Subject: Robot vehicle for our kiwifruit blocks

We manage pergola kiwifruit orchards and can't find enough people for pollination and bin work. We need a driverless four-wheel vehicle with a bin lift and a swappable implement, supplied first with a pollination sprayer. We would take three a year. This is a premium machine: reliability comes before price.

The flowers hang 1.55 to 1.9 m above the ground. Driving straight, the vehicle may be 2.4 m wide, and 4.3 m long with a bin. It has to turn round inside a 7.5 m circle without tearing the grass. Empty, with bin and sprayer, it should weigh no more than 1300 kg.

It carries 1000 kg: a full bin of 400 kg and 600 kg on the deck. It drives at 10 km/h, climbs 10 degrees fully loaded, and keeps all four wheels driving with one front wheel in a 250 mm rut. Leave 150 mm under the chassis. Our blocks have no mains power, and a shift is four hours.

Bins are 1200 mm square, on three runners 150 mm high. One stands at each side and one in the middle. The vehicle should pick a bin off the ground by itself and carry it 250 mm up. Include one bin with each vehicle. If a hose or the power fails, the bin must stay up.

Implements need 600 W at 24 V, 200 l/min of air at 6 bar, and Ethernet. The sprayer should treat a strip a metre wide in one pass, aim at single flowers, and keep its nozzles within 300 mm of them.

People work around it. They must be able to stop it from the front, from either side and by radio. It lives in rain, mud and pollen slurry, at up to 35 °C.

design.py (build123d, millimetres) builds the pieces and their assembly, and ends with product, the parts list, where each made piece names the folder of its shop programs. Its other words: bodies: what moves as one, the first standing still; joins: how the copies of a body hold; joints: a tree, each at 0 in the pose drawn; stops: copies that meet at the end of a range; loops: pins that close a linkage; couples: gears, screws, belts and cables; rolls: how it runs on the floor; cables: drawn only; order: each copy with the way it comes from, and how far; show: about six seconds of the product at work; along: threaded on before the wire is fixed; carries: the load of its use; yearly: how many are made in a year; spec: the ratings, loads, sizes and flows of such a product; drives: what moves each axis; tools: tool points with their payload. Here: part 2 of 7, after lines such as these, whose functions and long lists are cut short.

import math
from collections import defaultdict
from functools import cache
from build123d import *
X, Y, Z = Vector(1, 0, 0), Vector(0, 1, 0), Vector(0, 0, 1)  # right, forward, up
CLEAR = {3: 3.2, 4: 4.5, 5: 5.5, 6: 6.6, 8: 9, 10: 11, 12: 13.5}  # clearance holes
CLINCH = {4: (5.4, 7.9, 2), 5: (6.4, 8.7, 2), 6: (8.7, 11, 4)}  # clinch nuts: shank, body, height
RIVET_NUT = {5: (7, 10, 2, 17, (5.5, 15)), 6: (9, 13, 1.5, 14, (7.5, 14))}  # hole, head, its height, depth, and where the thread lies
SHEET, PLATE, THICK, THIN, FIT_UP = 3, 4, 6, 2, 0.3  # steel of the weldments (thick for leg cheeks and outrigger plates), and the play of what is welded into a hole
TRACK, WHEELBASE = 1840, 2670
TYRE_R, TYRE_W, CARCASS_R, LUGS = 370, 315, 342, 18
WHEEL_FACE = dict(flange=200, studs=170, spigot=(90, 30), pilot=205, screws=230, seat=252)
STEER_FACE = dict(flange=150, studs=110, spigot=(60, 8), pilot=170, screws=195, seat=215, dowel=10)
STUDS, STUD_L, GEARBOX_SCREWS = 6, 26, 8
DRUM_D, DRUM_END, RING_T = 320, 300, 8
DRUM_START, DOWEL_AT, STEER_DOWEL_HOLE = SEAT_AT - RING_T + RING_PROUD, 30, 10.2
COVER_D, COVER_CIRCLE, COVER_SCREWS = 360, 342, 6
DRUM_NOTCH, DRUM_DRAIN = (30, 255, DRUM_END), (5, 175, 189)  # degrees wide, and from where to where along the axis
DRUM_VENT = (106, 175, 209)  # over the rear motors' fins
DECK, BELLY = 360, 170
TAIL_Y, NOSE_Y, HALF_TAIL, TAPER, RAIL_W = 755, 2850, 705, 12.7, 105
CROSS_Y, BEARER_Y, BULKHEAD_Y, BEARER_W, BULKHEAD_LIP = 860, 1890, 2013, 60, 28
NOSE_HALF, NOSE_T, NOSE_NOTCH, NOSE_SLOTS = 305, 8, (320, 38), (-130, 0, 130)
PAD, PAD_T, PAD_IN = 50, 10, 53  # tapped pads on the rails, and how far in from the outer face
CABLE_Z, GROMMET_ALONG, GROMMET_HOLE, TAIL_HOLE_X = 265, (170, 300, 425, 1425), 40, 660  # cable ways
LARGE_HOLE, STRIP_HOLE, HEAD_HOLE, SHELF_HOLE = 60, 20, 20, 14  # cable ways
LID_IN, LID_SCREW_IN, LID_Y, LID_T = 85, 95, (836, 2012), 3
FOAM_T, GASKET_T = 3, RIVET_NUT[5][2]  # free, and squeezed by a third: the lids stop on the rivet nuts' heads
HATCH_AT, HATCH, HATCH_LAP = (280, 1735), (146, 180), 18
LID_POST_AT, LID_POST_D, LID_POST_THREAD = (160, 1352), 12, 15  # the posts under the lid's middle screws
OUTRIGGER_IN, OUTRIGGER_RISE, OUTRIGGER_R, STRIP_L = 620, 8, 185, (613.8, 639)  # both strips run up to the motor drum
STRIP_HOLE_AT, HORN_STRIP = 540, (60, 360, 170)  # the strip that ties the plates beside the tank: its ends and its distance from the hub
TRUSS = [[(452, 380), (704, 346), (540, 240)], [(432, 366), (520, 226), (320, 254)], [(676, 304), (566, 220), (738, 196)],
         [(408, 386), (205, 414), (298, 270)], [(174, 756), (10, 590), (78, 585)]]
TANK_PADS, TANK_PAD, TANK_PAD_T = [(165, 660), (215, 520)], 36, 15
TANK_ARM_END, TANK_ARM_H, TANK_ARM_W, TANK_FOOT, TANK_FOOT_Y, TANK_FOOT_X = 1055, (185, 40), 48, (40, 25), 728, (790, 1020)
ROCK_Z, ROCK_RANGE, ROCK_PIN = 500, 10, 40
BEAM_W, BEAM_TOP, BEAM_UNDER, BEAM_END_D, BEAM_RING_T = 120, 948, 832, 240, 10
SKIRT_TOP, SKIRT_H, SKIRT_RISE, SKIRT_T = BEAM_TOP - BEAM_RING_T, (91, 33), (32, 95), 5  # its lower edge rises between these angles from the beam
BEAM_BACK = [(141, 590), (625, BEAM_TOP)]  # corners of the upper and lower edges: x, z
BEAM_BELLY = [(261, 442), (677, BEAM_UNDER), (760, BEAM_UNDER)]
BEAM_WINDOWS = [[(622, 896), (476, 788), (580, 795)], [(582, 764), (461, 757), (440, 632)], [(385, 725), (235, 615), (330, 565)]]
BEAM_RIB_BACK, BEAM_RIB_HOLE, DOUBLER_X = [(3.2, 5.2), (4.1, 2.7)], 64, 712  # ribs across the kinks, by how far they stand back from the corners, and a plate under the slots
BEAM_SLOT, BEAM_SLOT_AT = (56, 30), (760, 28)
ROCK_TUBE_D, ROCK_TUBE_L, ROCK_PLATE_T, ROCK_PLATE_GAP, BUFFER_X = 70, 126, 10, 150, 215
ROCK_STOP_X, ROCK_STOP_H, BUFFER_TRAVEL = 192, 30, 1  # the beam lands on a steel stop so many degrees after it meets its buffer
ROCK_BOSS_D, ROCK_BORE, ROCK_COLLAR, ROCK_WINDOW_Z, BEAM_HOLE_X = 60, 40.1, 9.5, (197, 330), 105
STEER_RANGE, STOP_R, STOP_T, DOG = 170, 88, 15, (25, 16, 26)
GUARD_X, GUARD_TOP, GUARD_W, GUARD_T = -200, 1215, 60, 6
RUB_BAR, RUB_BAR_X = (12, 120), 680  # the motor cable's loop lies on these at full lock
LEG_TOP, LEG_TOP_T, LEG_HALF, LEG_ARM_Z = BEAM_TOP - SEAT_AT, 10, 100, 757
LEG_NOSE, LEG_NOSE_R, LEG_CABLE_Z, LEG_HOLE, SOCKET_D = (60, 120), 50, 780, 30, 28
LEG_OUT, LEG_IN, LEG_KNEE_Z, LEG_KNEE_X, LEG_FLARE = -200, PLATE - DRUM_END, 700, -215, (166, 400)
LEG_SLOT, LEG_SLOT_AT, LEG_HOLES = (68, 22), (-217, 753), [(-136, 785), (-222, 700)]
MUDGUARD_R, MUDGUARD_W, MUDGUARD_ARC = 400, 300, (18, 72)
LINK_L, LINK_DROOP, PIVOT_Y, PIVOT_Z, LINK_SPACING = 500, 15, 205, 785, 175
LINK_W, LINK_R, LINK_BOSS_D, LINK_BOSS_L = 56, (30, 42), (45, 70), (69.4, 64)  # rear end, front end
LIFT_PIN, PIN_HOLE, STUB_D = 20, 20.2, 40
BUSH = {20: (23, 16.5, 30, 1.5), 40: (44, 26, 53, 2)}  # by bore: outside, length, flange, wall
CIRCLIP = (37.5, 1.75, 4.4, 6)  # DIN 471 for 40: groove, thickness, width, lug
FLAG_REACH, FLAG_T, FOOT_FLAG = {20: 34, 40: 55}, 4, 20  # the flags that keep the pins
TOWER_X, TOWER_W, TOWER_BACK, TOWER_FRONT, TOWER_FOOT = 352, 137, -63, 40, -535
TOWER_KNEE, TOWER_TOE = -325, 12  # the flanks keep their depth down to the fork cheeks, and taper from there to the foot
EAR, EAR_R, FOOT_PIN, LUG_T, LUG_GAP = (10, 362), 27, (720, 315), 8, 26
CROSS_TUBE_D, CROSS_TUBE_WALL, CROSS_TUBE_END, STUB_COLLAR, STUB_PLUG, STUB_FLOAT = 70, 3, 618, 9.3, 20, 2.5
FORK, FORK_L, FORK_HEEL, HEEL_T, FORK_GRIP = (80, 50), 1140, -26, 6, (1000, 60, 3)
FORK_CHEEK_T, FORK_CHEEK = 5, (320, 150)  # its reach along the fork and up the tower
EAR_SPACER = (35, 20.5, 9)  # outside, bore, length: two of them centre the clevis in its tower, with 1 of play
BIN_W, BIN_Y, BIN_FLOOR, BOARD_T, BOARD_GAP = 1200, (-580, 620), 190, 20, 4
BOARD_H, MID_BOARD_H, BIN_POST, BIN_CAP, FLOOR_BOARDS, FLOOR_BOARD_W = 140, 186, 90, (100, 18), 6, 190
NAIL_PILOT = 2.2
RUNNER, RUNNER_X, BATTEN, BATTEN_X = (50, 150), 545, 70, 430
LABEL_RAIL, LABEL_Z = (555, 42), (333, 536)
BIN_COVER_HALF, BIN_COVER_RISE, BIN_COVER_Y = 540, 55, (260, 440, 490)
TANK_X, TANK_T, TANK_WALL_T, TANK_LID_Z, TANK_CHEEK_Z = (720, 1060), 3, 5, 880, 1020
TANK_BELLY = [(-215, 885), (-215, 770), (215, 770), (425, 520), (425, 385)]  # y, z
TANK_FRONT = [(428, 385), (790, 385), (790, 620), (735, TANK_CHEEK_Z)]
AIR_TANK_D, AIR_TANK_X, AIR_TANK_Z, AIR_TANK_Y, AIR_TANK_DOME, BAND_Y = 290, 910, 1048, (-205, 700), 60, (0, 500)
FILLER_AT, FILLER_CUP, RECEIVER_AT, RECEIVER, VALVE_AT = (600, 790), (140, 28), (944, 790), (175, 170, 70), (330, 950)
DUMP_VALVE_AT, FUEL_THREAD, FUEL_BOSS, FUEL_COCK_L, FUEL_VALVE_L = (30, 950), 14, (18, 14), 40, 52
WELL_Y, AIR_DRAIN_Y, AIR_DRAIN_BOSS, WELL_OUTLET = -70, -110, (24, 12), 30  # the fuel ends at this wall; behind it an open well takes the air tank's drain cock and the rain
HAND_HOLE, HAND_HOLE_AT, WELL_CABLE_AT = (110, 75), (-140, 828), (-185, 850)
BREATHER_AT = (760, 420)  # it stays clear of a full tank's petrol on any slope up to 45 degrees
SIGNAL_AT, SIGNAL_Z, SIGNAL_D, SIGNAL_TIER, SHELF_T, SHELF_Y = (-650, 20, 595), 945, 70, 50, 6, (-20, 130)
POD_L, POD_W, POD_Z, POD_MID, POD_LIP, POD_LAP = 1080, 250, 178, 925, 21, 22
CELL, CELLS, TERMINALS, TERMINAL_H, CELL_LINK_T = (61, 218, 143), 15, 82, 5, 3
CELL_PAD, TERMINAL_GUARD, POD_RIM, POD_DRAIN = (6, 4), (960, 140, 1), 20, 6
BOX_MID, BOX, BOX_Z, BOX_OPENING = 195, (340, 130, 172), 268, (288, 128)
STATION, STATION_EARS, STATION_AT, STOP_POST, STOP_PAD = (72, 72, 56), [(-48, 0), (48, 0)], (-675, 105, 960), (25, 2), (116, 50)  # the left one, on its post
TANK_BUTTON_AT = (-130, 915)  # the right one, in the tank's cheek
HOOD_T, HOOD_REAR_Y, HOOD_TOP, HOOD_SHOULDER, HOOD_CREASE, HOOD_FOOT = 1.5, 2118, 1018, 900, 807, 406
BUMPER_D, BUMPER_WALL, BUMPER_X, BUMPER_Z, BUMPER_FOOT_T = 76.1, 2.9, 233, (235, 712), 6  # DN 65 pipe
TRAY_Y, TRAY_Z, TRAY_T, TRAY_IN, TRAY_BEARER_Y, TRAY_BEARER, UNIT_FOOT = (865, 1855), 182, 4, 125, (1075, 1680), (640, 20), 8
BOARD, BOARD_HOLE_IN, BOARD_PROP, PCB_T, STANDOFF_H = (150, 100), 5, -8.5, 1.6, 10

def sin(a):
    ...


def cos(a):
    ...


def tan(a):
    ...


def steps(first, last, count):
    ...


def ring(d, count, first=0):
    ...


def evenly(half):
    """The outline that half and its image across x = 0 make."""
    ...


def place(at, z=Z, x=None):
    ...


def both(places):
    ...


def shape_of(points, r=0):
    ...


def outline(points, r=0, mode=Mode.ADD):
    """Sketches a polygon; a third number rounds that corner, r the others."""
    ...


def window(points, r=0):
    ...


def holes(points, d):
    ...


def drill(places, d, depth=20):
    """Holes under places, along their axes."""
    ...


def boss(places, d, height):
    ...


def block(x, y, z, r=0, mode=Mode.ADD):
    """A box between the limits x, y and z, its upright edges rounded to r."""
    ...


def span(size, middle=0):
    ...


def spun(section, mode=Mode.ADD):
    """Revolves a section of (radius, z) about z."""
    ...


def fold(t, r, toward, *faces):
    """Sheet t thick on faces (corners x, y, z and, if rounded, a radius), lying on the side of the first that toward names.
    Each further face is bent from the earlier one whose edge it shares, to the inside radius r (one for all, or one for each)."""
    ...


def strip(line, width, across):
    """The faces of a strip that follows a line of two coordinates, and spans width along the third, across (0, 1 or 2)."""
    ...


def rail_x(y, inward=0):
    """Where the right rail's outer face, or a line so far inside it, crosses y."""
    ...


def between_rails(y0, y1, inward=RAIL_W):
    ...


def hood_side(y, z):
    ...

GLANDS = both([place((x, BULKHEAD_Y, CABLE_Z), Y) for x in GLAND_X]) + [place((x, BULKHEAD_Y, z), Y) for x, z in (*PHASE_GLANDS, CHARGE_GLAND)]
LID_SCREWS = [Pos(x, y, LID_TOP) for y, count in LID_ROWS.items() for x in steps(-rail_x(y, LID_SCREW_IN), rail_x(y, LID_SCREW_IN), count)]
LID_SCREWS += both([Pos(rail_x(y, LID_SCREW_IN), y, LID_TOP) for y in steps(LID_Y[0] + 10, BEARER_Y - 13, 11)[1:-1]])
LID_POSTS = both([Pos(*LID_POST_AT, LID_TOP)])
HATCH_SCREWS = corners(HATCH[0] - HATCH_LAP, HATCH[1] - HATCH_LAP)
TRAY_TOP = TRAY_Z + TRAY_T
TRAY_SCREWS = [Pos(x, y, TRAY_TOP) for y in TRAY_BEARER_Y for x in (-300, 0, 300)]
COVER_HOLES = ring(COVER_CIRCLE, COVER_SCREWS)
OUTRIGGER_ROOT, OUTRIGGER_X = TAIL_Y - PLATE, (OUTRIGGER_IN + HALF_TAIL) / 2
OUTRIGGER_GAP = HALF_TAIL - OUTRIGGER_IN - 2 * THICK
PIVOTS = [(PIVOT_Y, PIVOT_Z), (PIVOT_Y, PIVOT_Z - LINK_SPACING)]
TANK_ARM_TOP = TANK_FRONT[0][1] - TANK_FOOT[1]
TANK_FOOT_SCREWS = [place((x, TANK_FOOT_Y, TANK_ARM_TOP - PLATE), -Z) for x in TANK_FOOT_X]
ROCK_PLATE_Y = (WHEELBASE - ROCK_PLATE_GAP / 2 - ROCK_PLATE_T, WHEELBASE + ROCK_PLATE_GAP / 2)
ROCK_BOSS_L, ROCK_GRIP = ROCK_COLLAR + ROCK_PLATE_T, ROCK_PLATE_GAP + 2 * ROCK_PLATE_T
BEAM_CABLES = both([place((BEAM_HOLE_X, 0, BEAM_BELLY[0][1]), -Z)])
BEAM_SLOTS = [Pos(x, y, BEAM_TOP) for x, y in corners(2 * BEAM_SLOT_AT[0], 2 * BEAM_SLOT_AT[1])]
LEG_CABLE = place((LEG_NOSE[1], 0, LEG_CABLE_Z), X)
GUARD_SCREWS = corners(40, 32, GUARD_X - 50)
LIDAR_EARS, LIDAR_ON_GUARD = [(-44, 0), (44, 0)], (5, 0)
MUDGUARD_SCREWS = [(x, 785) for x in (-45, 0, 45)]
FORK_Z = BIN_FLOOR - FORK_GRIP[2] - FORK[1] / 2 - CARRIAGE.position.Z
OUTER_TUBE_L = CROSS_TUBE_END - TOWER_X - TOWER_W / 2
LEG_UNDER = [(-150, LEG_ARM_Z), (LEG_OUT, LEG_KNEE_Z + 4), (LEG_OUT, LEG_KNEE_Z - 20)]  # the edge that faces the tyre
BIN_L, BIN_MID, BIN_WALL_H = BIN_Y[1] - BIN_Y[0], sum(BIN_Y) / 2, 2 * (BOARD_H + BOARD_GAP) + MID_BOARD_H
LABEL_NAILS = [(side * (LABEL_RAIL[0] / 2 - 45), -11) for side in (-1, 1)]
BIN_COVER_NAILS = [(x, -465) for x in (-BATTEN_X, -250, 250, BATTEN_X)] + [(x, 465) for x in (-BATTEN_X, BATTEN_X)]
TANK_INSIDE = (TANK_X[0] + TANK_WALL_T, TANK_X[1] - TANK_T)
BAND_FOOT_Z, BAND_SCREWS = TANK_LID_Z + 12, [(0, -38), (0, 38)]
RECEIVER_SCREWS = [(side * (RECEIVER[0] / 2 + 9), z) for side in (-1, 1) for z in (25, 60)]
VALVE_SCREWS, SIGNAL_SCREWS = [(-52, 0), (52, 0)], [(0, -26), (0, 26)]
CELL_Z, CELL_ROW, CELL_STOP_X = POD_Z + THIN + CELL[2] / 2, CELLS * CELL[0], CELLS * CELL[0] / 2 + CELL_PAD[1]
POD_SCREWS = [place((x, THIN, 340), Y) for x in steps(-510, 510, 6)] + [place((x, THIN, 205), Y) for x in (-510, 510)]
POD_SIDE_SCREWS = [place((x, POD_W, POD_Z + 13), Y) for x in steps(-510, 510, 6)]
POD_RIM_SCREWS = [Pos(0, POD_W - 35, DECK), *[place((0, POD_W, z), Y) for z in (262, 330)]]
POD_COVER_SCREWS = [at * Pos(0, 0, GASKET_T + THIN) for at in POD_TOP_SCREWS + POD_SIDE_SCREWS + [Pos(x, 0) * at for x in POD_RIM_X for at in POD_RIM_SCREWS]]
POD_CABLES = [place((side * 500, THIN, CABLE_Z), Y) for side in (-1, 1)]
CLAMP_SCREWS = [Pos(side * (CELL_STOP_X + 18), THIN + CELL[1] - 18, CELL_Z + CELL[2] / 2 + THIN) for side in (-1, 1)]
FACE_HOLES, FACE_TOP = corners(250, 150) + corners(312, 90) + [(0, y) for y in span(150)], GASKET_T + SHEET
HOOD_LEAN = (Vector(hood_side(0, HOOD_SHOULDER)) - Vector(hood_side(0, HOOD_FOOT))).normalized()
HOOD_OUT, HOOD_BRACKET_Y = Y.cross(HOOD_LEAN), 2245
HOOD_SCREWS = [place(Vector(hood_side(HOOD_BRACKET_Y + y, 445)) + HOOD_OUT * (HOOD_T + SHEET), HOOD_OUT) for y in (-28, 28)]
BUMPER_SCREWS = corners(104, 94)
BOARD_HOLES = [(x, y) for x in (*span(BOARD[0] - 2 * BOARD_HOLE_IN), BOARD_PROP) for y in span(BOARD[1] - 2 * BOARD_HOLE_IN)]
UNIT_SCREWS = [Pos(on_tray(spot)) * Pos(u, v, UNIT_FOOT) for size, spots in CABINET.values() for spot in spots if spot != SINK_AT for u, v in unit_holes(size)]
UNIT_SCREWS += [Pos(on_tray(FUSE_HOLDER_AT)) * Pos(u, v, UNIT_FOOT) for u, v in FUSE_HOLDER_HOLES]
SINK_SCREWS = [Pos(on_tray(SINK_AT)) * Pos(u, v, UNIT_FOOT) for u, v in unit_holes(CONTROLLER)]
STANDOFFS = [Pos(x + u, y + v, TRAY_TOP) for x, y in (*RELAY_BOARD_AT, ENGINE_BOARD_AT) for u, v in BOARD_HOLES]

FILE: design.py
def make_lid_bearer():
    edges = span(BEARER_W, BEARER_Y)
    lips = [[(x, y, z) for x, z in evenly([(rail_x(y, RAIL_W + 4), DECK - 18), (rail_x(y, RAIL_W + 4), DECK)])] for y in edges]
    with BuildPart() as bearer:
        fold(SHEET, SHEET, -Z, [(x, y, DECK) for x, y in between_rails(*edges)], *lips)
        drill([at for at in LID_SCREWS if abs(at.position.Y - BEARER_Y) < BEARER_W / 2 and abs(at.position.X) < rail_x(at.position.Y, RAIL_W)], RIVET_NUT[5][0])
    return bearer.part


def make_bulkhead():
    half = rail_x(BULKHEAD_Y, RAIL_W)
    with BuildPart() as bulkhead:
        fold(SHEET, SHEET, -Y, [(x, BULKHEAD_Y, z) for x, z in evenly([(half, BELLY + THIN), (half, DECK)])], [(x, y, DECK) for x, y in between_rails(BULKHEAD_Y - BULKHEAD_LIP, BULKHEAD_Y)])
        drill([at for at in LID_SCREWS if at.position.Y > BULKHEAD_Y - BULKHEAD_LIP and abs(at.position.X) < half], RIVET_NUT[5][0])
        drill(GLANDS, 32.5)
    return bulkhead.part


def rock_plate(y, flagged=False):
    half = rail_x(y + ROCK_PLATE_T, RAIL_W)
    with BuildPart() as plate:
        with BuildSketch(Plane.XZ):
            outline(evenly([(half, BELLY + THIN), (half, DECK), (half + 80, DECK), (half + 80, DECK + 20), (35, ROCK_Z + 58, 40)]))
            holes([(0, ROCK_Z)], ROCK_BOSS_D + FIT_UP)
            if flagged:
                holes([(0, ROCK_Z - FLAG_REACH[ROCK_PIN])], 6)
            window(evenly([(half - 30, z) for z in ROCK_WINDOW_Z]), 25)
        extrude(amount=-ROCK_PLATE_T)
    return plate.part


def make_rear_rock_plate():
    return rock_plate(ROCK_PLATE_Y[0])


def make_front_rock_plate():
    return rock_plate(ROCK_PLATE_Y[1], True)


def make_rock_stop():
    """Bridges the rock plates under both of the beam's side plates."""
    with BuildPart() as stop:
        with BuildSketch(Plane.YZ):
            Rectangle(ROCK_PLATE_GAP, ROCK_STOP_H, align=(Align.CENTER, Align.MAX))
        extrude(amount=ROCK_PLATE_T / 2, both=True)
    return stop.part


def make_rock_boss(stock=0):
    """stock: what is left in the bore until both bosses are bored in line."""
    mouth, lead = ROCK_BORE / 2 + 1, 1 + stock
    with BuildPart() as part:
        spun([(mouth, 0), (39, 0), (40, 1), (40, ROCK_COLLAR), (ROCK_BOSS_D / 2, ROCK_COLLAR), (ROCK_BOSS_D / 2, ROCK_BOSS_L - 1), (ROCK_BOSS_D / 2 - 1, ROCK_BOSS_L),
              (mouth, ROCK_BOSS_L), (mouth - lead, ROCK_BOSS_L - lead), (mouth - lead, lead)])
    return part.part


def make_nose_plate():
    with BuildPart() as plate:
        with BuildSketch(Plane.XZ):
            outline(evenly([(NOSE_NOTCH[0] / 2, BELLY + NOSE_NOTCH[1], 15), (NOSE_NOTCH[0] / 2, BELLY), (NOSE_HALF, BELLY, 15), (NOSE_HALF, DECK, 15), (125, DECK), (90, 290, 15)]))
            with Locations(*[(x, BELLY + NOSE_NOTCH[1] + 14) for x in NOSE_SLOTS]):
                SlotOverall(36, NOSE_T, mode=Mode.SUBTRACT)
            holes([(side * BUMPER_X + x, BUMPER_Z[0] + z) for side in (-1, 1) for x, z in BUMPER_SCREWS], 8)
        extrude(amount=-NOSE_T)
    return plate.part


def make_rail_pad():
    with BuildPart() as pad:
        with BuildSketch():
            RectangleRounded(PAD, PAD, 5)
            holes([(0, 0)], 8)
        extrude(amount=-PAD_T)
    return pad.part


def make_tray_bearer():
    with BuildPart() as bearer:
        block(span(TRAY_BEARER[0]), span(TRAY_BEARER[1]), (BELLY + THIN - TRAY_Z, 0))
        drill([Pos(at.position.X, 0) for at in TRAY_SCREWS[:3]], 6)
    return bearer.part


def make_hood_bracket():
    foot, lip = (Vector(hood_side(0, z)) + HOOD_OUT * HOOD_T for z in (HOOD_FOOT, 468))
    knee = foot + HOOD_LEAN * ((DECK + SHEET - foot.Z) / HOOD_LEAN.Z)
    with BuildPart() as bracket:
        fold(SHEET, SHEET, -Z, *strip([(knee.X - 85, knee.Z), (knee.X, knee.Z), (lip.X, lip.Z)], span(86), 1))
        drill([Pos(0, -HOOD_BRACKET_Y) * at for at in HOOD_SCREWS], CLEAR[6])
    return bracket.part


def make_lift_lug():
    with BuildPart() as lug:
        with BuildSketch(Plane.YZ):
            reach = OUTRIGGER_ROOT - FOOT_PIN[0]
            outline([(reach, -80), (reach, 40), (-24, 22, 20), (-24, -18, 20)])
            holes([(0, 0)], PIN_HOLE)
            holes([(FLAG_REACH[LIFT_PIN] * sin(FOOT_FLAG), -FLAG_REACH[LIFT_PIN] * cos(FOOT_FLAG))], 6)
        extrude(amount=LUG_T / 2, both=True)
    return lug.part


def outrigger_plate(covered):
    rise = lambda y: (OUTRIGGER_ROOT - y) * tan(OUTRIGGER_RISE)
    with BuildPart() as plate:
        with BuildSketch(Plane.YZ):
            outline([(OUTRIGGER_ROOT, BELLY), (OUTRIGGER_ROOT, DECK), (250, DECK + rise(250), 25), (245, 635, 30), (188, 690, 20), (PIVOT_Y + 30, PIVOT_Z - 20), (PIVOT_Y - 24, PIVOT_Z + 26),
                     (-OUTRIGGER_R * sin(45) + 1, TYRE_R + OUTRIGGER_R * cos(45) - 1), (0, BELLY + rise(0))])
            with Locations((0, TYRE_R)):
                Circle(OUTRIGGER_R)
                Circle((DRUM_D + FIT_UP) / 2, mode=Mode.SUBTRACT)
            with Locations(PIVOTS[0]):
                Circle(37)
            for triangle in TRUSS:
                window(triangle, 10)
            holes(PIVOTS, PIN_HOLE)
            if covered:
                holes([(y, TYRE_R + z) for y, z in COVER_HOLES] + [(y, z - FLAG_REACH[LIFT_PIN]) for y, z in PIVOTS], 6)
        extrude(amount=THICK / 2, both=True)
    return plate.part


def make_inner_outrigger_plate():
    return outrigger_plate(True)


def make_outer_outrigger_plate():
    return outrigger_plate(False)


def outrigger_strip(length, cable_at=None):
    with BuildPart() as part:
        block(span(OUTRIGGER_GAP), (-length, 0), span(SHEET))
        if cable_at:
            drill([Pos(0, -cable_at, SHEET)], STRIP_HOLE)
    return part.part


def make_upper_outrigger_strip():
    return outrigger_strip(STRIP_L[0], STRIP_HOLE_AT)


def make_lower_outrigger_strip():
    return outrigger_strip(STRIP_L[1])


def make_horn_strip():
    return outrigger_strip(HORN_STRIP[1] - HORN_STRIP[0])


def make_tank_arm():
    """Carries the tank's overhang, in line with the tail plate."""
    y, top, (root, tip) = OUTRIGGER_ROOT + PLATE / 2, TANK_ARM_TOP, TANK_ARM_H
    web = [(HALF_TAIL, y, top - root), (TANK_ARM_END, y, top - tip, 10), (TANK_ARM_END, y, top), (HALF_TAIL, y, top)]
    with BuildPart() as arm:
        fold(PLATE, 6, -Y, web, *strip([(y, top), (y - TANK_ARM_W, top)], (HALF_TAIL, TANK_ARM_END), 0))
        drill(TANK_FOOT_SCREWS, CLEAR[10])
    return arm.part


def make_tank_pad():
    with BuildPart() as pad:
        with BuildSketch():
            RectangleRounded(TANK_PAD, TANK_PAD, 5)
            holes([(0, 0)], 10)
        extrude(amount=TANK_PAD_T)
    return pad.part


def make_signal_shelf():
    with BuildPart() as shelf:
        with BuildSketch():
            with Locations((0, sum(SHELF_Y) / 2 - SIGNAL_AT[1])):
                Rectangle(OUTRIGGER_GAP, SHELF_Y[1] - SHELF_Y[0])
            holes([(OUTRIGGER_X + SIGNAL_AT[0] + x, y) for x, y in SIGNAL_SCREWS], 5)
            holes([(OUTRIGGER_X + x, y - SIGNAL_AT[1]) for x, y, _ in (SIGNAL_AT, STATION_AT)], SHELF_HOLE)
        extrude(amount=-SHELF_T)
    return shelf.part


def make_stop_post():
    """The stop button's lead runs up inside it."""
    return tube(*STOP_POST, STATION_AT[2] - SHELF_T - SIGNAL_AT[2])


def make_stop_pad():
    with BuildPart() as pad:
        with BuildSketch():
            RectangleRounded(*STOP_PAD, 10)
            holes([(0, 0)], HEAD_HOLE)
            holes(STATION_EARS, 5)
        extrude(amount=-SHELF_T)
    return pad.part


def make_operator_box():
    with BuildPart() as box:
        fold(THIN, THIN, -Y, *strip(beam_line([(BOX[2] / 2, 0), (BOX[2] / 2, -BOX[1])])[::-1], span(BOX[0]), 0))
        block(span(BOX_OPENING[0]), span(BOX_OPENING[1]), (-THIN, 0), 8, Mode.SUBTRACT)
        drill([Pos(x, y) for x, y in FACE_HOLES], RIVET_NUT[5][0], THIN)
    return box.part


def make_operator_box_end():
    with BuildPart() as end:
        with BuildSketch(Plane.YZ):
            outline(evenly([(BOX[2] / 2 - THIN, -BOX[1]), (BOX[2] / 2 - THIN, -THIN, THIN + 0.2)]))
        extrude(amount=THIN / 2, both=True)
    return end.part


# ---- Motor drums: z runs inboard
def drum_shell(*openings):
    """An opening is the angle of its middle, its width in degrees, and its ends. The notch lets the motor's plug and cable in behind the motor."""
    wall, length = DRUM_D / 2 - SHEET, DRUM_END - DRUM_START - PLATE / 2  # it ends inside the plate, which leaves a corner for the seam
    with BuildPart() as drum:
        revolve(Rot(0, 0, 180.1) * Plane.XZ.location * shape_of([(wall, 0), (DRUM_D / 2, 0), (DRUM_D / 2, length), (wall, length)]), Axis.Z, 359.8)
        for middle, wide, near, far in ((0, *DRUM_NOTCH), *openings):
            cut = shape_of([(r, z - DRUM_START) for r, z in ((wall - 1, near), (DRUM_D, near), (DRUM_D, far), (wall - 1, far))])
            revolve(Rot(0, 0, middle - wide / 2) * Plane.XZ.location * cut, Axis.Z, wide, mode=Mode.SUBTRACT)
    return drum.part


def make_drum():
    return drum_shell()


def make_left_rear_drum():
    return drum_shell((90, *DRUM_VENT), (-90, *DRUM_DRAIN))


def make_right_rear_drum():
    return drum_shell((-90, *DRUM_VENT), (90, *DRUM_DRAIN))


def seat_ring(d, t, face):
    bore = face["pilot"] / 2
    with BuildPart() as part:
        spun([(bore, 0), (d / 2, 0), (d / 2, t), (bore + 1, t), (bore, t - 1)])
        drill([Pos(x, y, t) for x, y in ring(face["screws"], GEARBOX_SCREWS, 22.5)], CLEAR[10])
    return part.part


def make_drive_ring():
    return seat_ring(DRUM_D - 2 * SHEET - FIT_UP, RING_T, WHEEL_FACE)


def make_steering_ring():
    return seat_ring(BEAM_END_D, BEAM_RING_T, STEER_FACE)


def make_drum_cover():
    with BuildPart() as cover:
        with BuildSketch():
            Circle(COVER_D / 2)
            holes(COVER_HOLES, CLEAR[6])
        extrude(amount=SHEET)
    return cover.part


# ---- Front beam
def make_beam_plate():
    end = TRACK / 2 - math.sqrt((BEAM_END_D / 2) ** 2 - (BEAM_W / 2 - PLATE) ** 2)
    with BuildPart() as plate:
        with BuildSketch(Plane.XZ):
            outline(evenly([*BEAM_BELLY[:2], (end, BEAM_UNDER), (end, BEAM_TOP), *BEAM_BACK[::-1]]))
            for triangle in BEAM_WINDOWS:
                for side in (-1, 1):
                    window([(side * x, z) for x, z in triangle], 14)
            holes([(0, ROCK_Z)], ROCK_TUBE_D + FIT_UP)
        extrude(amount=PLATE / 2, both=True)
    return plate.part


def beam_line(half):
    return [(-x, z) for x, z in half[::-1]] + half


def make_beam_back():
    with BuildPart() as back:
        fold(SHEET, 6, -Z, *strip(beam_line([*BEAM_BACK, (TRACK / 2 - BEAM_END_D / 2 + 12, BEAM_TOP)]), span(BEAM_W - 2 * PLATE), 1))
        drill(both([Pos(TRACK / 2, 0, BEAM_TOP)]), BEAM_END_D + FIT_UP)
        drill(both([Pos(TRACK / 2 + x, y, BEAM_TOP) for x, y in GUARD_SCREWS]), CLINCH[6][0])
        with BuildSketch(*BEAM_SLOTS):
            SlotOverall(*BEAM_SLOT)
        extrude(amount=-SHEET, mode=Mode.SUBTRACT)
    return back.part


def make_beam_belly():
    with BuildPart() as belly:
        fold(SHEET, 6, Z, *strip(beam_line(BEAM_BELLY), span(BEAM_W - 2 * PLATE), 1))
        drill(BEAM_CABLES, LARGE_HOLE, SHEET)
    return belly.part


def rib_line(k):
    """The ends of the rib from the back's corner k to the belly's."""
    top, foot, (above, below) = Vector(BEAM_BACK[k][0], 0, BEAM_BACK[k][1]), Vector(BEAM_BELLY[k][0], 0, BEAM_BELLY[k][1]), BEAM_RIB_BACK[k]
    way = (foot - top).normalized()
    return top + way * above, foot - way * below


BEAM_RIBS = [place((top + foot) / 2, (foot - top).cross(Y), Y) for top, foot in map(rib_line, (0, 1))]


def beam_rib(k):
    """Keeps the box square where the wheel's torque turns a corner."""
    top, foot = rib_line(k)
    with BuildPart() as rib:
        with BuildSketch():
            Rectangle(BEAM_W - 2 * PLATE, round((foot - top).length, 1))
            holes([(0, 0)], BEAM_RIB_HOLE)
        extrude(amount=SHEET / 2, both=True)
    return rib.part


def make_inner_beam_rib():
    return beam_rib(0)


def make_outer_beam_rib():
    return beam_rib(1)


def make_beam_doubler():
    with BuildPart() as doubler:
        with BuildSketch():
            outline([(x, y) for y, x in evenly([(BEAM_W / 2 - PLATE, DOUBLER_X - TRACK / 2), (BEAM_W / 2 - PLATE, 12 - BEAM_END_D / 2)])])
            holes([(0, 0)], BEAM_END_D + FIT_UP)
            with Locations(*[(BEAM_SLOT_AT[0] - TRACK / 2, y) for y in span(2 * BEAM_SLOT_AT[1])]):
                SlotOverall(*BEAM_SLOT, mode=Mode.SUBTRACT)
        extrude(amount=-PLATE)
    return doubler.part

def make_beam_skirt():
    wall, (deep, shallow), (first, last) = BEAM_END_D / 2 - SKIRT_T, SKIRT_H, SKIRT_RISE
    with BuildPart() as skirt:
        revolve(Rot(0, 0, 0.1) * Plane.XZ.location * shape_of([(wall, 0), (BEAM_END_D / 2, 0), (BEAM_END_D / 2, deep), (wall, deep)]), Axis.Z, 359.8)
        for side in (-1, 1):  # a straight edge of the blank rolls up into a helix
            fan = shape_of([(r * cos(a), side * r * sin(a)) for r, a in ((50, 180 - first), (200, 180 - first), (200, 70), (200, -5), (50, -5))])
            add(Solid.extrude_linear_with_rotation(fan, (0, 0, 0), (0, 0, deep - shallow), side * (first - last)), mode=Mode.SUBTRACT)
    return skirt.part


def sleeve(d, bore, length, stock=0):
    """A turned boss about z = 0, with lead-ins; stock is what is left in the bore until it is welded in."""
    half = [(bore / 2 - stock, length / 2 - 1 - stock / 0.6), (bore / 2 + 0.6, length / 2), (d / 2 - 1, length / 2), (d / 2, length / 2 - 1)]
    with BuildPart() as part:
        spun([*half, *[(r, -z) for r, z in half[::-1]]])
    return part.part


def make_rock_tube(stock=0):
    return sleeve(ROCK_TUBE_D, BUSH[ROCK_PIN][0], ROCK_TUBE_L, stock)


def make_rub_bar():
    with BuildPart() as part:
        boss([Pos()], *RUB_BAR)
    return part.part


def make_steering_stop():
    """The floor of the beam's end; the dog meets its tongue face to face."""
    flank = lambda x: (x * sin(180 - STEER_RANGE) - DOG[1] / 2) / cos(180 - STEER_RANGE)
    with BuildPart() as stop:
        with BuildSketch():
            outline([(-x, y) for y, x in evenly([(BEAM_W / 2 - PLATE, TRACK / 2 - BEAM_BELLY[2][0]), (BEAM_W / 2 - PLATE, STOP_R)])])
            holes([(0, 0)], BEAM_END_D - 2 * SKIRT_T)
            outline([(-x, y) for y, x in evenly([(flank(x), x) for x in (STOP_R, BEAM_END_D / 2)])])
        extrude(amount=STOP_T)
    return stop.part


def make_motor_guard():
    line = [(GUARD_X - 85, BEAM_TOP), (GUARD_X, BEAM_TOP), (GUARD_X, GUARD_TOP), (70, GUARD_TOP)]
    with BuildPart() as guard:
        fold(GUARD_T, (12, 110), Z, *strip(line, span(GUARD_W), 1))
        drill([Pos(x, y, BEAM_TOP + GUARD_T) for x, y in GUARD_SCREWS], CLEAR[6])
        drill([Pos(LIDAR_ON_GUARD[0] + x, y, GUARD_TOP + GUARD_T) for x, y in LIDAR_EARS], 5)
    return guard.part


def pin(d, grip, past=3):
    """A pin 0.05 under size, with a spigot for its flag."""
    r, end = d / 2 - 0.025, -grip - past
    with BuildPart() as part:
        spun([(0, FLAG_T + 3), (d / 2 - 2.5, FLAG_T + 3), (d / 2 - 2, FLAG_T + 2.5), (d / 2 - 2, 0), (r, 0), (r, end + 1), (r - 1, end), (0, end)])
    return part.part


def pin_flag(d):
    with BuildPart() as flag:
        with BuildSketch():
            outline([(0, -d / 2 - 4), (FLAG_REACH[d], -10), (FLAG_REACH[d], 10), (0, d / 2 + 4)])
            Circle(d / 2 + 6)
            with Locations((FLAG_REACH[d], 0)):
                Circle(11)
            holes([(0, 0)], d - 3.8)
            holes([(FLAG_REACH[d], 0)], CLEAR[6])
        extrude(amount=FLAG_T)
    return flag.part


def make_pin_flag():
    return pin_flag(LIFT_PIN)


def make_rock_pin_flag():
    return pin_flag(ROCK_PIN)


def make_rock_pin():
    return pin(ROCK_PIN, ROCK_GRIP)


# ---- Steering legs
def make_leg_top():
    with BuildPart() as top:
        with BuildSketch():
            outline([(LEG_KNEE_X, -LEG_HALF), (LEG_NOSE[1], -LEG_HALF, LEG_NOSE_R), (LEG_NOSE[1], LEG_HALF, LEG_NOSE_R), (LEG_KNEE_X, LEG_HALF)])
            holes([(0, 0)], STEER_FACE["spigot"][0] + 0.4)
            holes(ring(STEER_FACE["studs"], STUDS), CLEAR[12])
            holes(ring(STEER_FACE["studs"], 1, DOWEL_AT), STEER_DOWEL_HOLE)
        extrude(amount=-LEG_TOP_T)
    return top.part


def leg_cheek(side):
    under, waist = LEG_TOP - LEG_TOP_T, LEG_KNEE_Z - 20
    arm = [(LEG_NOSE[0], under), (LEG_NOSE[0], LEG_ARM_Z), *LEG_UNDER, (LEG_IN, waist), (LEG_IN, LEG_KNEE_Z, 6), (LEG_KNEE_X, under)]
    flare = [(LEG_OUT, side * LEG_HALF, waist), (LEG_IN, side * LEG_HALF, waist), (LEG_IN, side * LEG_FLARE[0], LEG_FLARE[1]), (LEG_OUT, side * LEG_FLARE[0], LEG_FLARE[1])]
    with BuildPart() as cheek:
        fold(THICK, 10, -Y * side, [(p[0], side * LEG_HALF, *p[1:]) for p in arm], flare)
        drill([place((x, side * LEG_HALF, z), Y * side) for x, z in MUDGUARD_SCREWS], 6)
        with BuildSketch(Plane.XZ):
            with Locations(LEG_SLOT_AT):
                SlotOverall(*LEG_SLOT, rotation=50)
            with Locations(*LEG_HOLES):
                Circle(5)
        extrude(amount=LEG_HALF, both=True, mode=Mode.SUBTRACT)
    return cheek.part


def make_leg_cheek():
    return leg_cheek(1)


def make_opposite_leg_cheek():
    return leg_cheek(-1)


def make_leg_nose():
    (root, tip), high = LEG_NOSE, (LEG_ARM_Z, LEG_TOP - LEG_TOP_T)
    with BuildPart() as nose:
        fold(PLATE, LEG_NOSE_R - PLATE, Y, *strip([(root, -LEG_HALF), (tip, -LEG_HALF), (tip, LEG_HALF), (root, LEG_HALF)], high, 2))
        drill([LEG_CABLE], LEG_HOLE)
    return nose.part


def make_leg_belly():
    half, wide, tip, r = LEG_HALF - THICK, LEG_HALF - PLATE, LEG_NOSE[1] - PLATE, LEG_NOSE_R - PLATE  # half between the cheeks, wide in the thinner nose
    flat = [(tip, wide, LEG_ARM_Z, r), (LEG_NOSE[0], wide, LEG_ARM_Z), (LEG_NOSE[0], half, LEG_ARM_Z), (LEG_UNDER[0][0], half, LEG_ARM_Z)]
    flat += [(x, -y, *more) for x, y, *more in reversed(flat)]
    with BuildPart() as belly:
        fold(SHEET, 6, Z, flat, *strip(LEG_UNDER, span(2 * half), 1))
        drill([Pos(x, y, LEG_ARM_Z + SHEET) for x, y in ring(STEER_FACE["studs"], STUDS)], SOCKET_D)  # for the socket that turns the nuts
    return belly.part


def leg_outline(top):
    return evenly([(LEG_FLARE[0] + 10, LEG_FLARE[1]), (LEG_HALF + 6, LEG_KNEE_Z - 20), (LEG_HALF + 6, top)])


def make_leg_web():
    with BuildPart() as web:
        with BuildSketch(Plane.YZ):
            outline(leg_outline(LEG_KNEE_Z - 4))
            with Locations((0, TYRE_R)):
                Circle(COVER_D / 2 + 2)
                Circle((DRUM_D + FIT_UP) / 2, mode=Mode.SUBTRACT)
        extrude(amount=PLATE)
    return web.part


def make_leg_back():
    with BuildPart() as back:
        fold(PLATE, PLATE, -X, [(LEG_IN, y, z) for y, z in leg_outline(LEG_KNEE_Z)], *strip([(LEG_IN, LEG_KNEE_Z), (LEG_KNEE_X, LEG_TOP - LEG_TOP_T)], span(2 * LEG_HALF + 12), 1))
        hub = place((LEG_IN, 0, TYRE_R), -X, Y)
        boss([hub], COVER_D + 4, PLATE)
        drill([hub * Pos(0, 0, PLATE)], DRUM_D + FIT_UP)
        drill([hub * Pos(x, y, PLATE) for x, y in COVER_HOLES], CLINCH[6][0])
        with BuildSketch(Plane.YZ.offset(LEG_IN)):
            outline(evenly([(55, 570), (22, 672)]), 10)
        extrude(amount=-PLATE, mode=Mode.SUBTRACT)
    return back.part


def make_steering_dog():
    with BuildPart() as dog:
        block((STOP_R, STOP_R + DOG[0]), span(DOG[1]), (0, DOG[2]))
    return dog.part


def make_mudguard():
    first, last = MUDGUARD_ARC
    out = lambda a, r, on=0: (-r * sin(a) - on * cos(a), TYRE_R + r * cos(a) - on * sin(a))
    root = (-LEG_HALF, TYRE_R + (MUDGUARD_R - LEG_HALF * sin(first)) / cos(first))
    arch = strip([root, out((first + last) / 2, MUDGUARD_R / cos((last - first) / 2)), out(last, MUDGUARD_R, 45)], span(MUDGUARD_W), 0)
    arch[1] = [(*p, 40) if k in (1, 2) else p for k, p in enumerate(arch[1])]
    with BuildPart() as guard:
        fold(THIN, (THIN, MUDGUARD_R), -Y, *strip([(-LEG_HALF, 802), root], span(130), 0), *arch)
        drill([place((x, -LEG_HALF - THIN, z), -Y) for x, z in MUDGUARD_SCREWS], CLEAR[6])
    return guard.part


# ---- Bin lift
LINK_LEAN = math.degrees(math.asin((LINK_R[1] - LINK_R[0]) / LINK_L))


def make_link_cheek():
    with BuildPart() as cheek:
        with BuildSketch(Plane.YZ):
            outline([(y - r * sin(LINK_LEAN), side * r * cos(LINK_LEAN)) for y, r, side in ((0, LINK_R[0], -1), (LINK_L, LINK_R[1], -1), (LINK_L, LINK_R[1], 1), (0, LINK_R[0], 1))])
            for y, r, d in zip((0, LINK_L), LINK_R, LINK_BOSS_D):
                with Locations((y, 0)):
                    Circle(r)
                    Circle((d + FIT_UP) / 2, mode=Mode.SUBTRACT)
        extrude(amount=SHEET / 2, both=True)
    return cheek.part


def make_link_strip():
    with BuildPart() as part:
        block(span(LINK_W - 2 * SHEET), (0, LINK_L), span(SHEET))
    return part.part


def make_link_rear_boss(stock=0):
    return sleeve(LINK_BOSS_D[0], BUSH[LIFT_PIN][0], LINK_BOSS_L[0], stock)


def make_link_front_boss(stock=0):
    return sleeve(LINK_BOSS_D[1], BUSH[STUB_D][0], LINK_BOSS_L[1], stock)


def make_link_pin():
    return pin(LIFT_PIN, HALF_TAIL - OUTRIGGER_IN, 8)


def make_ear_pin():
    return pin(LIFT_PIN, TOWER_W)


def make_ear_spacer():
    return sleeve(*EAR_SPACER)


def make_foot_pin():
    return pin(LIFT_PIN, LUG_GAP + 2 * LUG_T)


def make_tower():
    half, top = TOWER_W / 2, EAR[1] + EAR_R
    flank = [(TOWER_BACK, 45), (TOWER_BACK, TOWER_FOOT), (TOWER_TOE, TOWER_FOOT, 10), (TOWER_FRONT, TOWER_KNEE, 30), (TOWER_FRONT, 40), (EAR[0] + EAR_R, top, 25), (EAR[0] - EAR_R + 2, top, 25)]
    with BuildPart() as tower:
        fold(PLATE, 6, Y, [(x, TOWER_BACK, z) for x, z in evenly([(half, TOWER_FOOT), (half, 45)])], *[[(side * half, *p) for p in flank] for side in (-1, 1)])
        block(span(FORK[0] + 2 * FORK_CHEEK_T + FIT_UP), span(3 * PLATE, TOWER_BACK), span(FORK[1] + FIT_UP, FORK_Z), mode=Mode.SUBTRACT)
        drill([place((half, *EAR), X)], PIN_HOLE, TOWER_W)
        drill([place((half, EAR[0], EAR[1] - FLAG_REACH[LIFT_PIN]), X)], CLINCH[6][0], TOWER_W)
    return tower.part


def make_tower_strap():
    half = TOWER_W / 2
    with BuildPart() as strap:
        fold(PLATE, 6, X, *strip([(-half, TOWER_FRONT), (-half, 115), (half, 115), (half, TOWER_FRONT)], span(60), 2))
    return strap.part


def make_heel_plate():
    with BuildPart() as heel:
        block(span(TOWER_W - 2 * PLATE), (0, HEEL_T), (0, 105))
    return heel.part


def make_fork():
    with BuildPart() as fork:
        with BuildSketch(Plane.XZ):
            RectangleRounded(*FORK, 2 * SHEET)
            RectangleRounded(FORK[0] - 2 * SHEET, FORK[1] - 2 * SHEET, SHEET, mode=Mode.SUBTRACT)
        extrude(amount=FORK_L + FORK[1])
        split(bisect_by=Plane((0, -FORK_L, 0), z_dir=(0, 1, -1)))  # the tip leads in under the bin
    return fork.part


def make_fork_cheek():
    """Takes the fork's moment round the heel into the tower."""
    (reach, high), half, web = FORK_CHEEK, FORK[1] / 2, TOWER_BACK + PLATE - FORK_HEEL
    with BuildPart() as cheek:
        with BuildSketch(Plane.YZ):
            outline([(0, -half), (0, high / 2, 30), (web + 12, high, 6), (web, high), (web, half), (-reach / 2, half, 100), (-reach, 8, 6), (-reach, -8, 6), (-reach / 2, -half, 100)])
        extrude(amount=FORK_CHEEK_T / 2, both=True)
    return cheek.part


def make_fork_grip():
    with BuildPart() as grip:
        block(span(FORK_GRIP[1]), (-FORK_GRIP[0], 0), (0, FORK_GRIP[2]), 8)
    return grip.part


def tube(d, wall, length):
    with BuildPart() as part:
        with BuildSketch():
            Circle(d / 2)
            Circle(d / 2 - wall, mode=Mode.SUBTRACT)
        extrude(amount=length)
    return part.part


def make_middle_tube():
    return tube(CROSS_TUBE_D, CROSS_TUBE_WALL, 2 * TOWER_X - TOWER_W)


def make_outer_tube():
    return tube(CROSS_TUBE_D, CROSS_TUBE_WALL, OUTER_TUBE_L)


def make_tube_web():
    with BuildPart() as web:
        block((0, OUTER_TUBE_L), span(THIN), (-LINK_SPACING, 0))
    return web.part


def make_tube_tie():
    with BuildPart() as tie:
        with BuildSketch(Plane.YZ):
            Rectangle(CROSS_TUBE_D, LINK_SPACING - 36)
            holes([(0, z) for z in span(LINK_SPACING)], CROSS_TUBE_D)
        extrude(amount=PLATE / 2, both=True)
    return tie.part


STUB_SEAT = STUB_COLLAR + LINK_BOSS_L[1] + 2 * BUSH[STUB_D][3] + STUB_FLOAT


def make_stub():
    plug, r, (groove, thick, _, _) = CROSS_TUBE_D / 2 - CROSS_TUBE_WALL - 0.3, STUB_D / 2 - 0.025, CIRCLIP
    end = STUB_SEAT + 7
    with BuildPart() as stub:
        spun([(10, -STUB_PLUG), (plug - 1, -STUB_PLUG), (plug, 1 - STUB_PLUG), (plug, 0), (CROSS_TUBE_D / 2, 0), (CROSS_TUBE_D / 2, STUB_COLLAR), (r, STUB_COLLAR), (r, STUB_SEAT),
              (groove / 2, STUB_SEAT), (groove / 2, STUB_SEAT + thick + 0.1), (r, STUB_SEAT + thick + 0.1), (r, end - 1), (r - 1, end), (10, end)])
    return stub.part


# ---- Bin: sawn pine, lengths along x
def timber(length, width, height):
    with BuildPart() as board:
        Box(length, width, height)
    return board.part


def make_end_board():
    return timber(BIN_W, BOARD_T, BOARD_H)


def make_wide_end_board():
    return timber(BIN_W, BOARD_T, MID_BOARD_H)


def make_side_board():
    return timber(BIN_L - 2 * BOARD_T, BOARD_T, BOARD_H)


def make_wide_side_board():
    return timber(BIN_L - 2 * BOARD_T, BOARD_T, MID_BOARD_H)


def make_floor_board():
    with BuildPart() as board:
        add(timber(BIN_W, FLOOR_BOARD_W, BOARD_T))
        drill([Pos(x, 0, BOARD_T / 2) for x in span(BIN_W - BOARD_T)], NAIL_PILOT, BOARD_T)
    return board.part


def make_bin_cap():
    return timber(BIN_W, *BIN_CAP)


def make_runner():
    return timber(BIN_L, *RUNNER)


def make_batten():
    return timber(BIN_L, BATTEN, BATTEN)


def make_cover_board():
    return timber(2 * BATTEN_X - BATTEN, BOARD_T, BATTEN)


def make_bin_post():
    with BuildPart() as post:
        with BuildSketch():
            outline([(0, 0), (BIN_POST, 0), (0, BIN_POST)])
        extrude(amount=BIN_WALL_H)
    return post.part


def make_label_rail():
    with BuildPart() as rail:
        with BuildSketch():
            RectangleRounded(*LABEL_RAIL, 3)
            holes(LABEL_NAILS, 2)
        extrude(amount=THIN)
    return rail.part


def make_bin_cover():
    half = list(zip(BIN_COVER_Y, (BIN_COVER_RISE, 0, 0)))
    with BuildPart() as cover:
        fold(1, 2, Z, *strip(beam_line(half), span(2 * BIN_COVER_HALF), 0))
        drill([Pos(x, y, 1) for x, y in BIN_COVER_NAILS], 2, 2)
    return cover.part


# ---- Tank housing
TANK_CHEEK_TOP = [(-160, TANK_CHEEK_Z, 30), (TANK_BELLY[0][0], 930)]


def make_outer_tank_cheek():
    with BuildPart() as cheek:
        with BuildSketch(Plane.YZ):
            outline([*TANK_BELLY[1:], *TANK_FRONT[1:], *TANK_CHEEK_TOP])
            holes([FILLER_AT], FILLER_CUP[0] + FIT_UP)
            holes([TANK_BUTTON_AT], 22.3)
            with Locations(HAND_HOLE_AT):
                RectangleRounded(*HAND_HOLE, 20, mode=Mode.SUBTRACT)
        extrude(amount=TANK_T)
    return cheek.part


def make_inner_tank_cheek():
    apron = [(110, TANK_BELLY[1][1], 20), (135, 640, 30), (188, 495, 30), (400, TANK_FRONT[0][1], 30)]
    with BuildPart() as cheek:
        with BuildSketch(Plane.YZ):
            outline([TANK_BELLY[1], *apron, *TANK_FRONT[1:], *TANK_CHEEK_TOP])
            holes(TANK_PADS, CLEAR[10])
            holes([WELL_CABLE_AT], SHELF_HOLE)
            holes([(y + u, z + v) for y, z in (VALVE_AT, DUMP_VALVE_AT) for u, v in VALVE_SCREWS], 5)
        extrude(amount=TANK_WALL_T)
    return cheek.part


def make_tank_belly():
    with BuildPart() as belly:
        fold(TANK_T, 4, Y, *strip(TANK_BELLY, span(TANK_INSIDE[1] - TANK_INSIDE[0]), 0))
        drill([Pos(AIR_TANK_X - sum(TANK_INSIDE) / 2, AIR_DRAIN_Y, TANK_BELLY[1][1] + TANK_T)], WELL_OUTLET)
    return belly.part


FUEL_TAP = place((-110, 600, TANK_FRONT[0][1]), -Z)


def make_tank_front():
    (y0, z0), (y1, z1) = TANK_FRONT[-2:]
    with BuildPart() as front:
        fold(TANK_T, 4, Z, *strip(TANK_FRONT, span(TANK_INSIDE[1] - TANK_INSIDE[0]), 0))
        drill([place((AIR_TANK_X - sum(TANK_INSIDE) / 2, y1, z1 + 20), (0, z1 - z0, y0 - y1)) * Pos(0, 0, 10)], AIR_TANK_D - 20)  # scallop round the air tank's end
        drill([FUEL_TAP], FUEL_BOSS[0] + FIT_UP)
    return front.part


def make_tank_top():
    (y0, z0), (y1, z1) = TANK_FRONT[-2:]
    front = round(y0 + (y1 - y0) * (TANK_LID_Z - z0) / (z1 - z0) - TANK_T - 0.1, 1)
    with BuildPart() as top:
        fold(TANK_T, 4, -Z, *strip([(front, 0), (WELL_Y, 0), (WELL_Y, TANK_BELLY[1][1] + TANK_T - TANK_LID_Z)], span(TANK_INSIDE[1] - TANK_INSIDE[0]), 0))
        drill([Pos(BREATHER_AT[0] - sum(TANK_INSIDE) / 2, BREATHER_AT[1])], FUEL_BOSS[0] + FIT_UP)
    return top.part


def make_tank_foot():
    with BuildPart() as foot:
        block(TANK_X, span(TANK_FOOT[0]), (0, TANK_FOOT[1]))
        drill([Pos(x, 0, TANK_FOOT[1]) for x in TANK_FOOT_X], 10, TANK_FOOT[1])
    return foot.part


def make_band_pad():
    with BuildPart() as pad:
        with BuildSketch():
            RectangleRounded(70, 110, 6)
            holes(BAND_SCREWS, 8)
        extrude(amount=TANK_LID_Z - BAND_FOOT_Z)
    return pad.part


def make_receiver_pad():
    with BuildPart() as pad:
        with BuildSketch():
            outline(evenly([(RECEIVER[0] / 2 + 22, 12), (RECEIVER[0] / 2 + 22, 74)]), 6)
            holes(RECEIVER_SCREWS, 5)
        extrude(amount=-10)
    return pad.part


# ---- Battery pods: x along the rail, y outward
def make_pod_tray():
    with BuildPart() as tray:
        fold(THIN, THIN, Y, *strip([(0, DECK), (0, POD_Z), (POD_W, POD_Z), (POD_W, POD_Z + POD_LIP)], span(POD_L), 0))
        drill(POD_SCREWS, CLEAR[6], 3)
        drill(POD_CABLES, GROMMET_HOLE, 3)
        drill(POD_SIDE_SCREWS, RIVET_NUT[5][0], THIN)
        drill([Pos(x, POD_W - 16, POD_Z + THIN) for x in steps(-480, 480, 3)], POD_DRAIN, THIN)
    return tray.part


def make_pod_end():
    with BuildPart() as end:
        with BuildSketch(Plane.YZ):
            outline([(THIN, POD_Z + THIN), (POD_W - THIN, POD_Z + THIN), (POD_W - THIN, DECK - THIN), (THIN, DECK - THIN, 0)], THIN + 0.2)
        extrude(amount=THIN / 2, both=True)
    return end.part


def make_pod_rim():
    """The land for the gasket at a pod's end."""
    with BuildPart() as rim:
        fold(THIN, THIN, -Z, *strip([(THIN + 0.2, DECK), (POD_W, DECK), (POD_W, POD_Z + POD_LIP + 0.2)], span(POD_RIM), 0))
        drill(POD_RIM_SCREWS, RIVET_NUT[5][0], THIN)
    return rim.part


def make_pod_gasket():
    with BuildPart() as gasket:
        fold(FOAM_T, 2 * THIN, Z, *strip([(-POD_LAP, DECK), (POD_W, DECK), (POD_W, POD_Z + THIN)], span(POD_L), 0))
        block(span(POD_L - 2 * POD_RIM), (8, POD_W + FOAM_T), (POD_Z + POD_LIP + 2, DECK + FOAM_T), mode=Mode.SUBTRACT)
        drill(POD_COVER_SCREWS, RIVET_NUT[5][1] + 0.5)
    return gasket.part


def make_cell_stop():
    with BuildPart() as stop:
        fold(SHEET, SHEET, X, *strip([(0, 0), (0, CELL[2]), (32, CELL[2])], span(CELL[1] - 8), 1))
        drill([Pos(18, side * (CELL[1] / 2 - 18), CELL[2]) for side in (-1, 1)], CLINCH[6][0], 5)
    return stop.part


def make_cell_pad():
    """Foam, which takes up what the cells' widths stray."""
    with BuildPart() as pad:
        block(span(CELL[1] - 18), span(CELL[2] - 18), (0, CELL_PAD[0]), 5)
    return pad.part


def make_terminal_guard():
    """Insulates the cover over the cells' terminals."""
    with BuildPart() as guard:
        block(span(TERMINAL_GUARD[0]), span(TERMINAL_GUARD[1]), (0, TERMINAL_GUARD[2]), 5)
    return guard.part


def make_cell_clamp():
    y, z = THIN + CELL[1], CELL_Z + CELL[2] / 2
    with BuildPart() as clamp:
        fold(THIN, THIN, Z, *strip([(y - 32, z), (y, z), (y, z - 15)], span(2 * CELL_STOP_X + 64), 0))
        drill(CLAMP_SCREWS, CLEAR[6])
    return clamp.part


def make_cell_link():
    with BuildPart() as link:
        with BuildSketch():
            SlotCenterToCenter(CELL[0], 20)
            holes([(side * CELL[0] / 2, 0) for side in (-1, 1)], CLEAR[8])
        extrude(amount=CELL_LINK_T)
    return link.part


def make_pod_cover():
    y, z = POD_W + GASKET_T, DECK + GASKET_T
    with BuildPart() as cover:
        fold(THIN, 2 * THIN + GASKET_T, Z, *strip([(-POD_LAP, z), (y, z), (y, POD_Z + THIN)], span(POD_L), 0))
        drill(POD_COVER_SCREWS, CLEAR[5])
    return cover.part


# ---- Cabinet and panels
def make_lid_gasket():
    with BuildPart() as gasket:
        with BuildSketch():
            outline(between_rails(*LID_Y, LID_IN), 6)
            window(between_rails(CROSS_Y, BEARER_Y - BEARER_W / 2), 6)
            window(between_rails(BEARER_Y + BEARER_W / 2, BULKHEAD_Y - BULKHEAD_LIP), 6)
            holes([(at.position.X, at.position.Y) for at in LID_SCREWS], RIVET_NUT[5][1] + 0.5)
        extrude(amount=FOAM_T)
    return gasket.part


def make_hatch_gasket():
    with BuildPart() as gasket:
        with BuildSketch():
            RectangleRounded(*HATCH, 6)
            RectangleRounded(HATCH[0] - 2 * HATCH_LAP, HATCH[1] - 2 * HATCH_LAP, 6, mode=Mode.SUBTRACT)
            holes(HATCH_SCREWS, RIVET_NUT[5][1] + 0.5)
        extrude(amount=FOAM_T)
    return gasket.part


def lid(y0, y1, hatches=()):
    with BuildPart() as part:
        with BuildSketch():
            outline(between_rails(y0, y1, LID_IN), 6)
            holes([(at.position.X, at.position.Y) for at in LID_SCREWS + LID_POSTS if y0 < at.position.Y < y1], CLEAR[5])
            for x, y in hatches:
                with Locations((x, y)):
                    RectangleRounded(HATCH[0] - 2 * HATCH_LAP, HATCH[1] - 2 * HATCH_LAP, 6, mode=Mode.SUBTRACT)
                holes([(x + u, y + v) for u, v in HATCH_SCREWS], RIVET_NUT[5][0])
        extrude(amount=LID_T)
    return part.part


def make_cabinet_lid():
    return lid(LID_Y[0], BEARER_Y - 1, [(side * HATCH_AT[0], HATCH_AT[1]) for side in (-1, 1)])


def make_front_lid():
    return lid(BEARER_Y + 1, LID_Y[1])


def make_lid_post():
    length = DECK + GASKET_T - TRAY_TOP
    with BuildPart() as part:
        boss([Pos()], LID_POST_D, length)
        for d, depth in ((5, LID_POST_THREAD), (4.2, LID_POST_THREAD + 5)):
            drill([place((0, 0, 0), -Z), Pos(0, 0, length)], d, depth)
    return part.part


def make_hatch():
    with BuildPart() as hatch:
        with BuildSketch():
            RectangleRounded(*HATCH, 6)
            holes(HATCH_SCREWS, CLEAR[5])
        extrude(amount=LID_T)
    return hatch.part


def make_gear_tray():
    with BuildPart() as tray:
        with BuildSketch():
            outline(between_rails(*TRAY_Y, TRAY_IN), 10)
            for places, d in ((TRAY_SCREWS, CLEAR[6]), (LID_POSTS, CLEAR[5]), (UNIT_SCREWS + SINK_SCREWS, 4), (STANDOFFS, 3)):
                holes([(at.position.X, at.position.Y) for at in places], d)
        extrude(amount=TRAY_T)
    return tray.part


def circuit_board():
    with BuildPart() as board:
        with BuildSketch():
            RectangleRounded(*BOARD, 4)
            holes(BOARD_HOLES, CLEAR[3])
        extrude(amount=PCB_T)
    return board.part


def make_relay_board():
    return circuit_board()


def make_engine_board():
    return circuit_board()
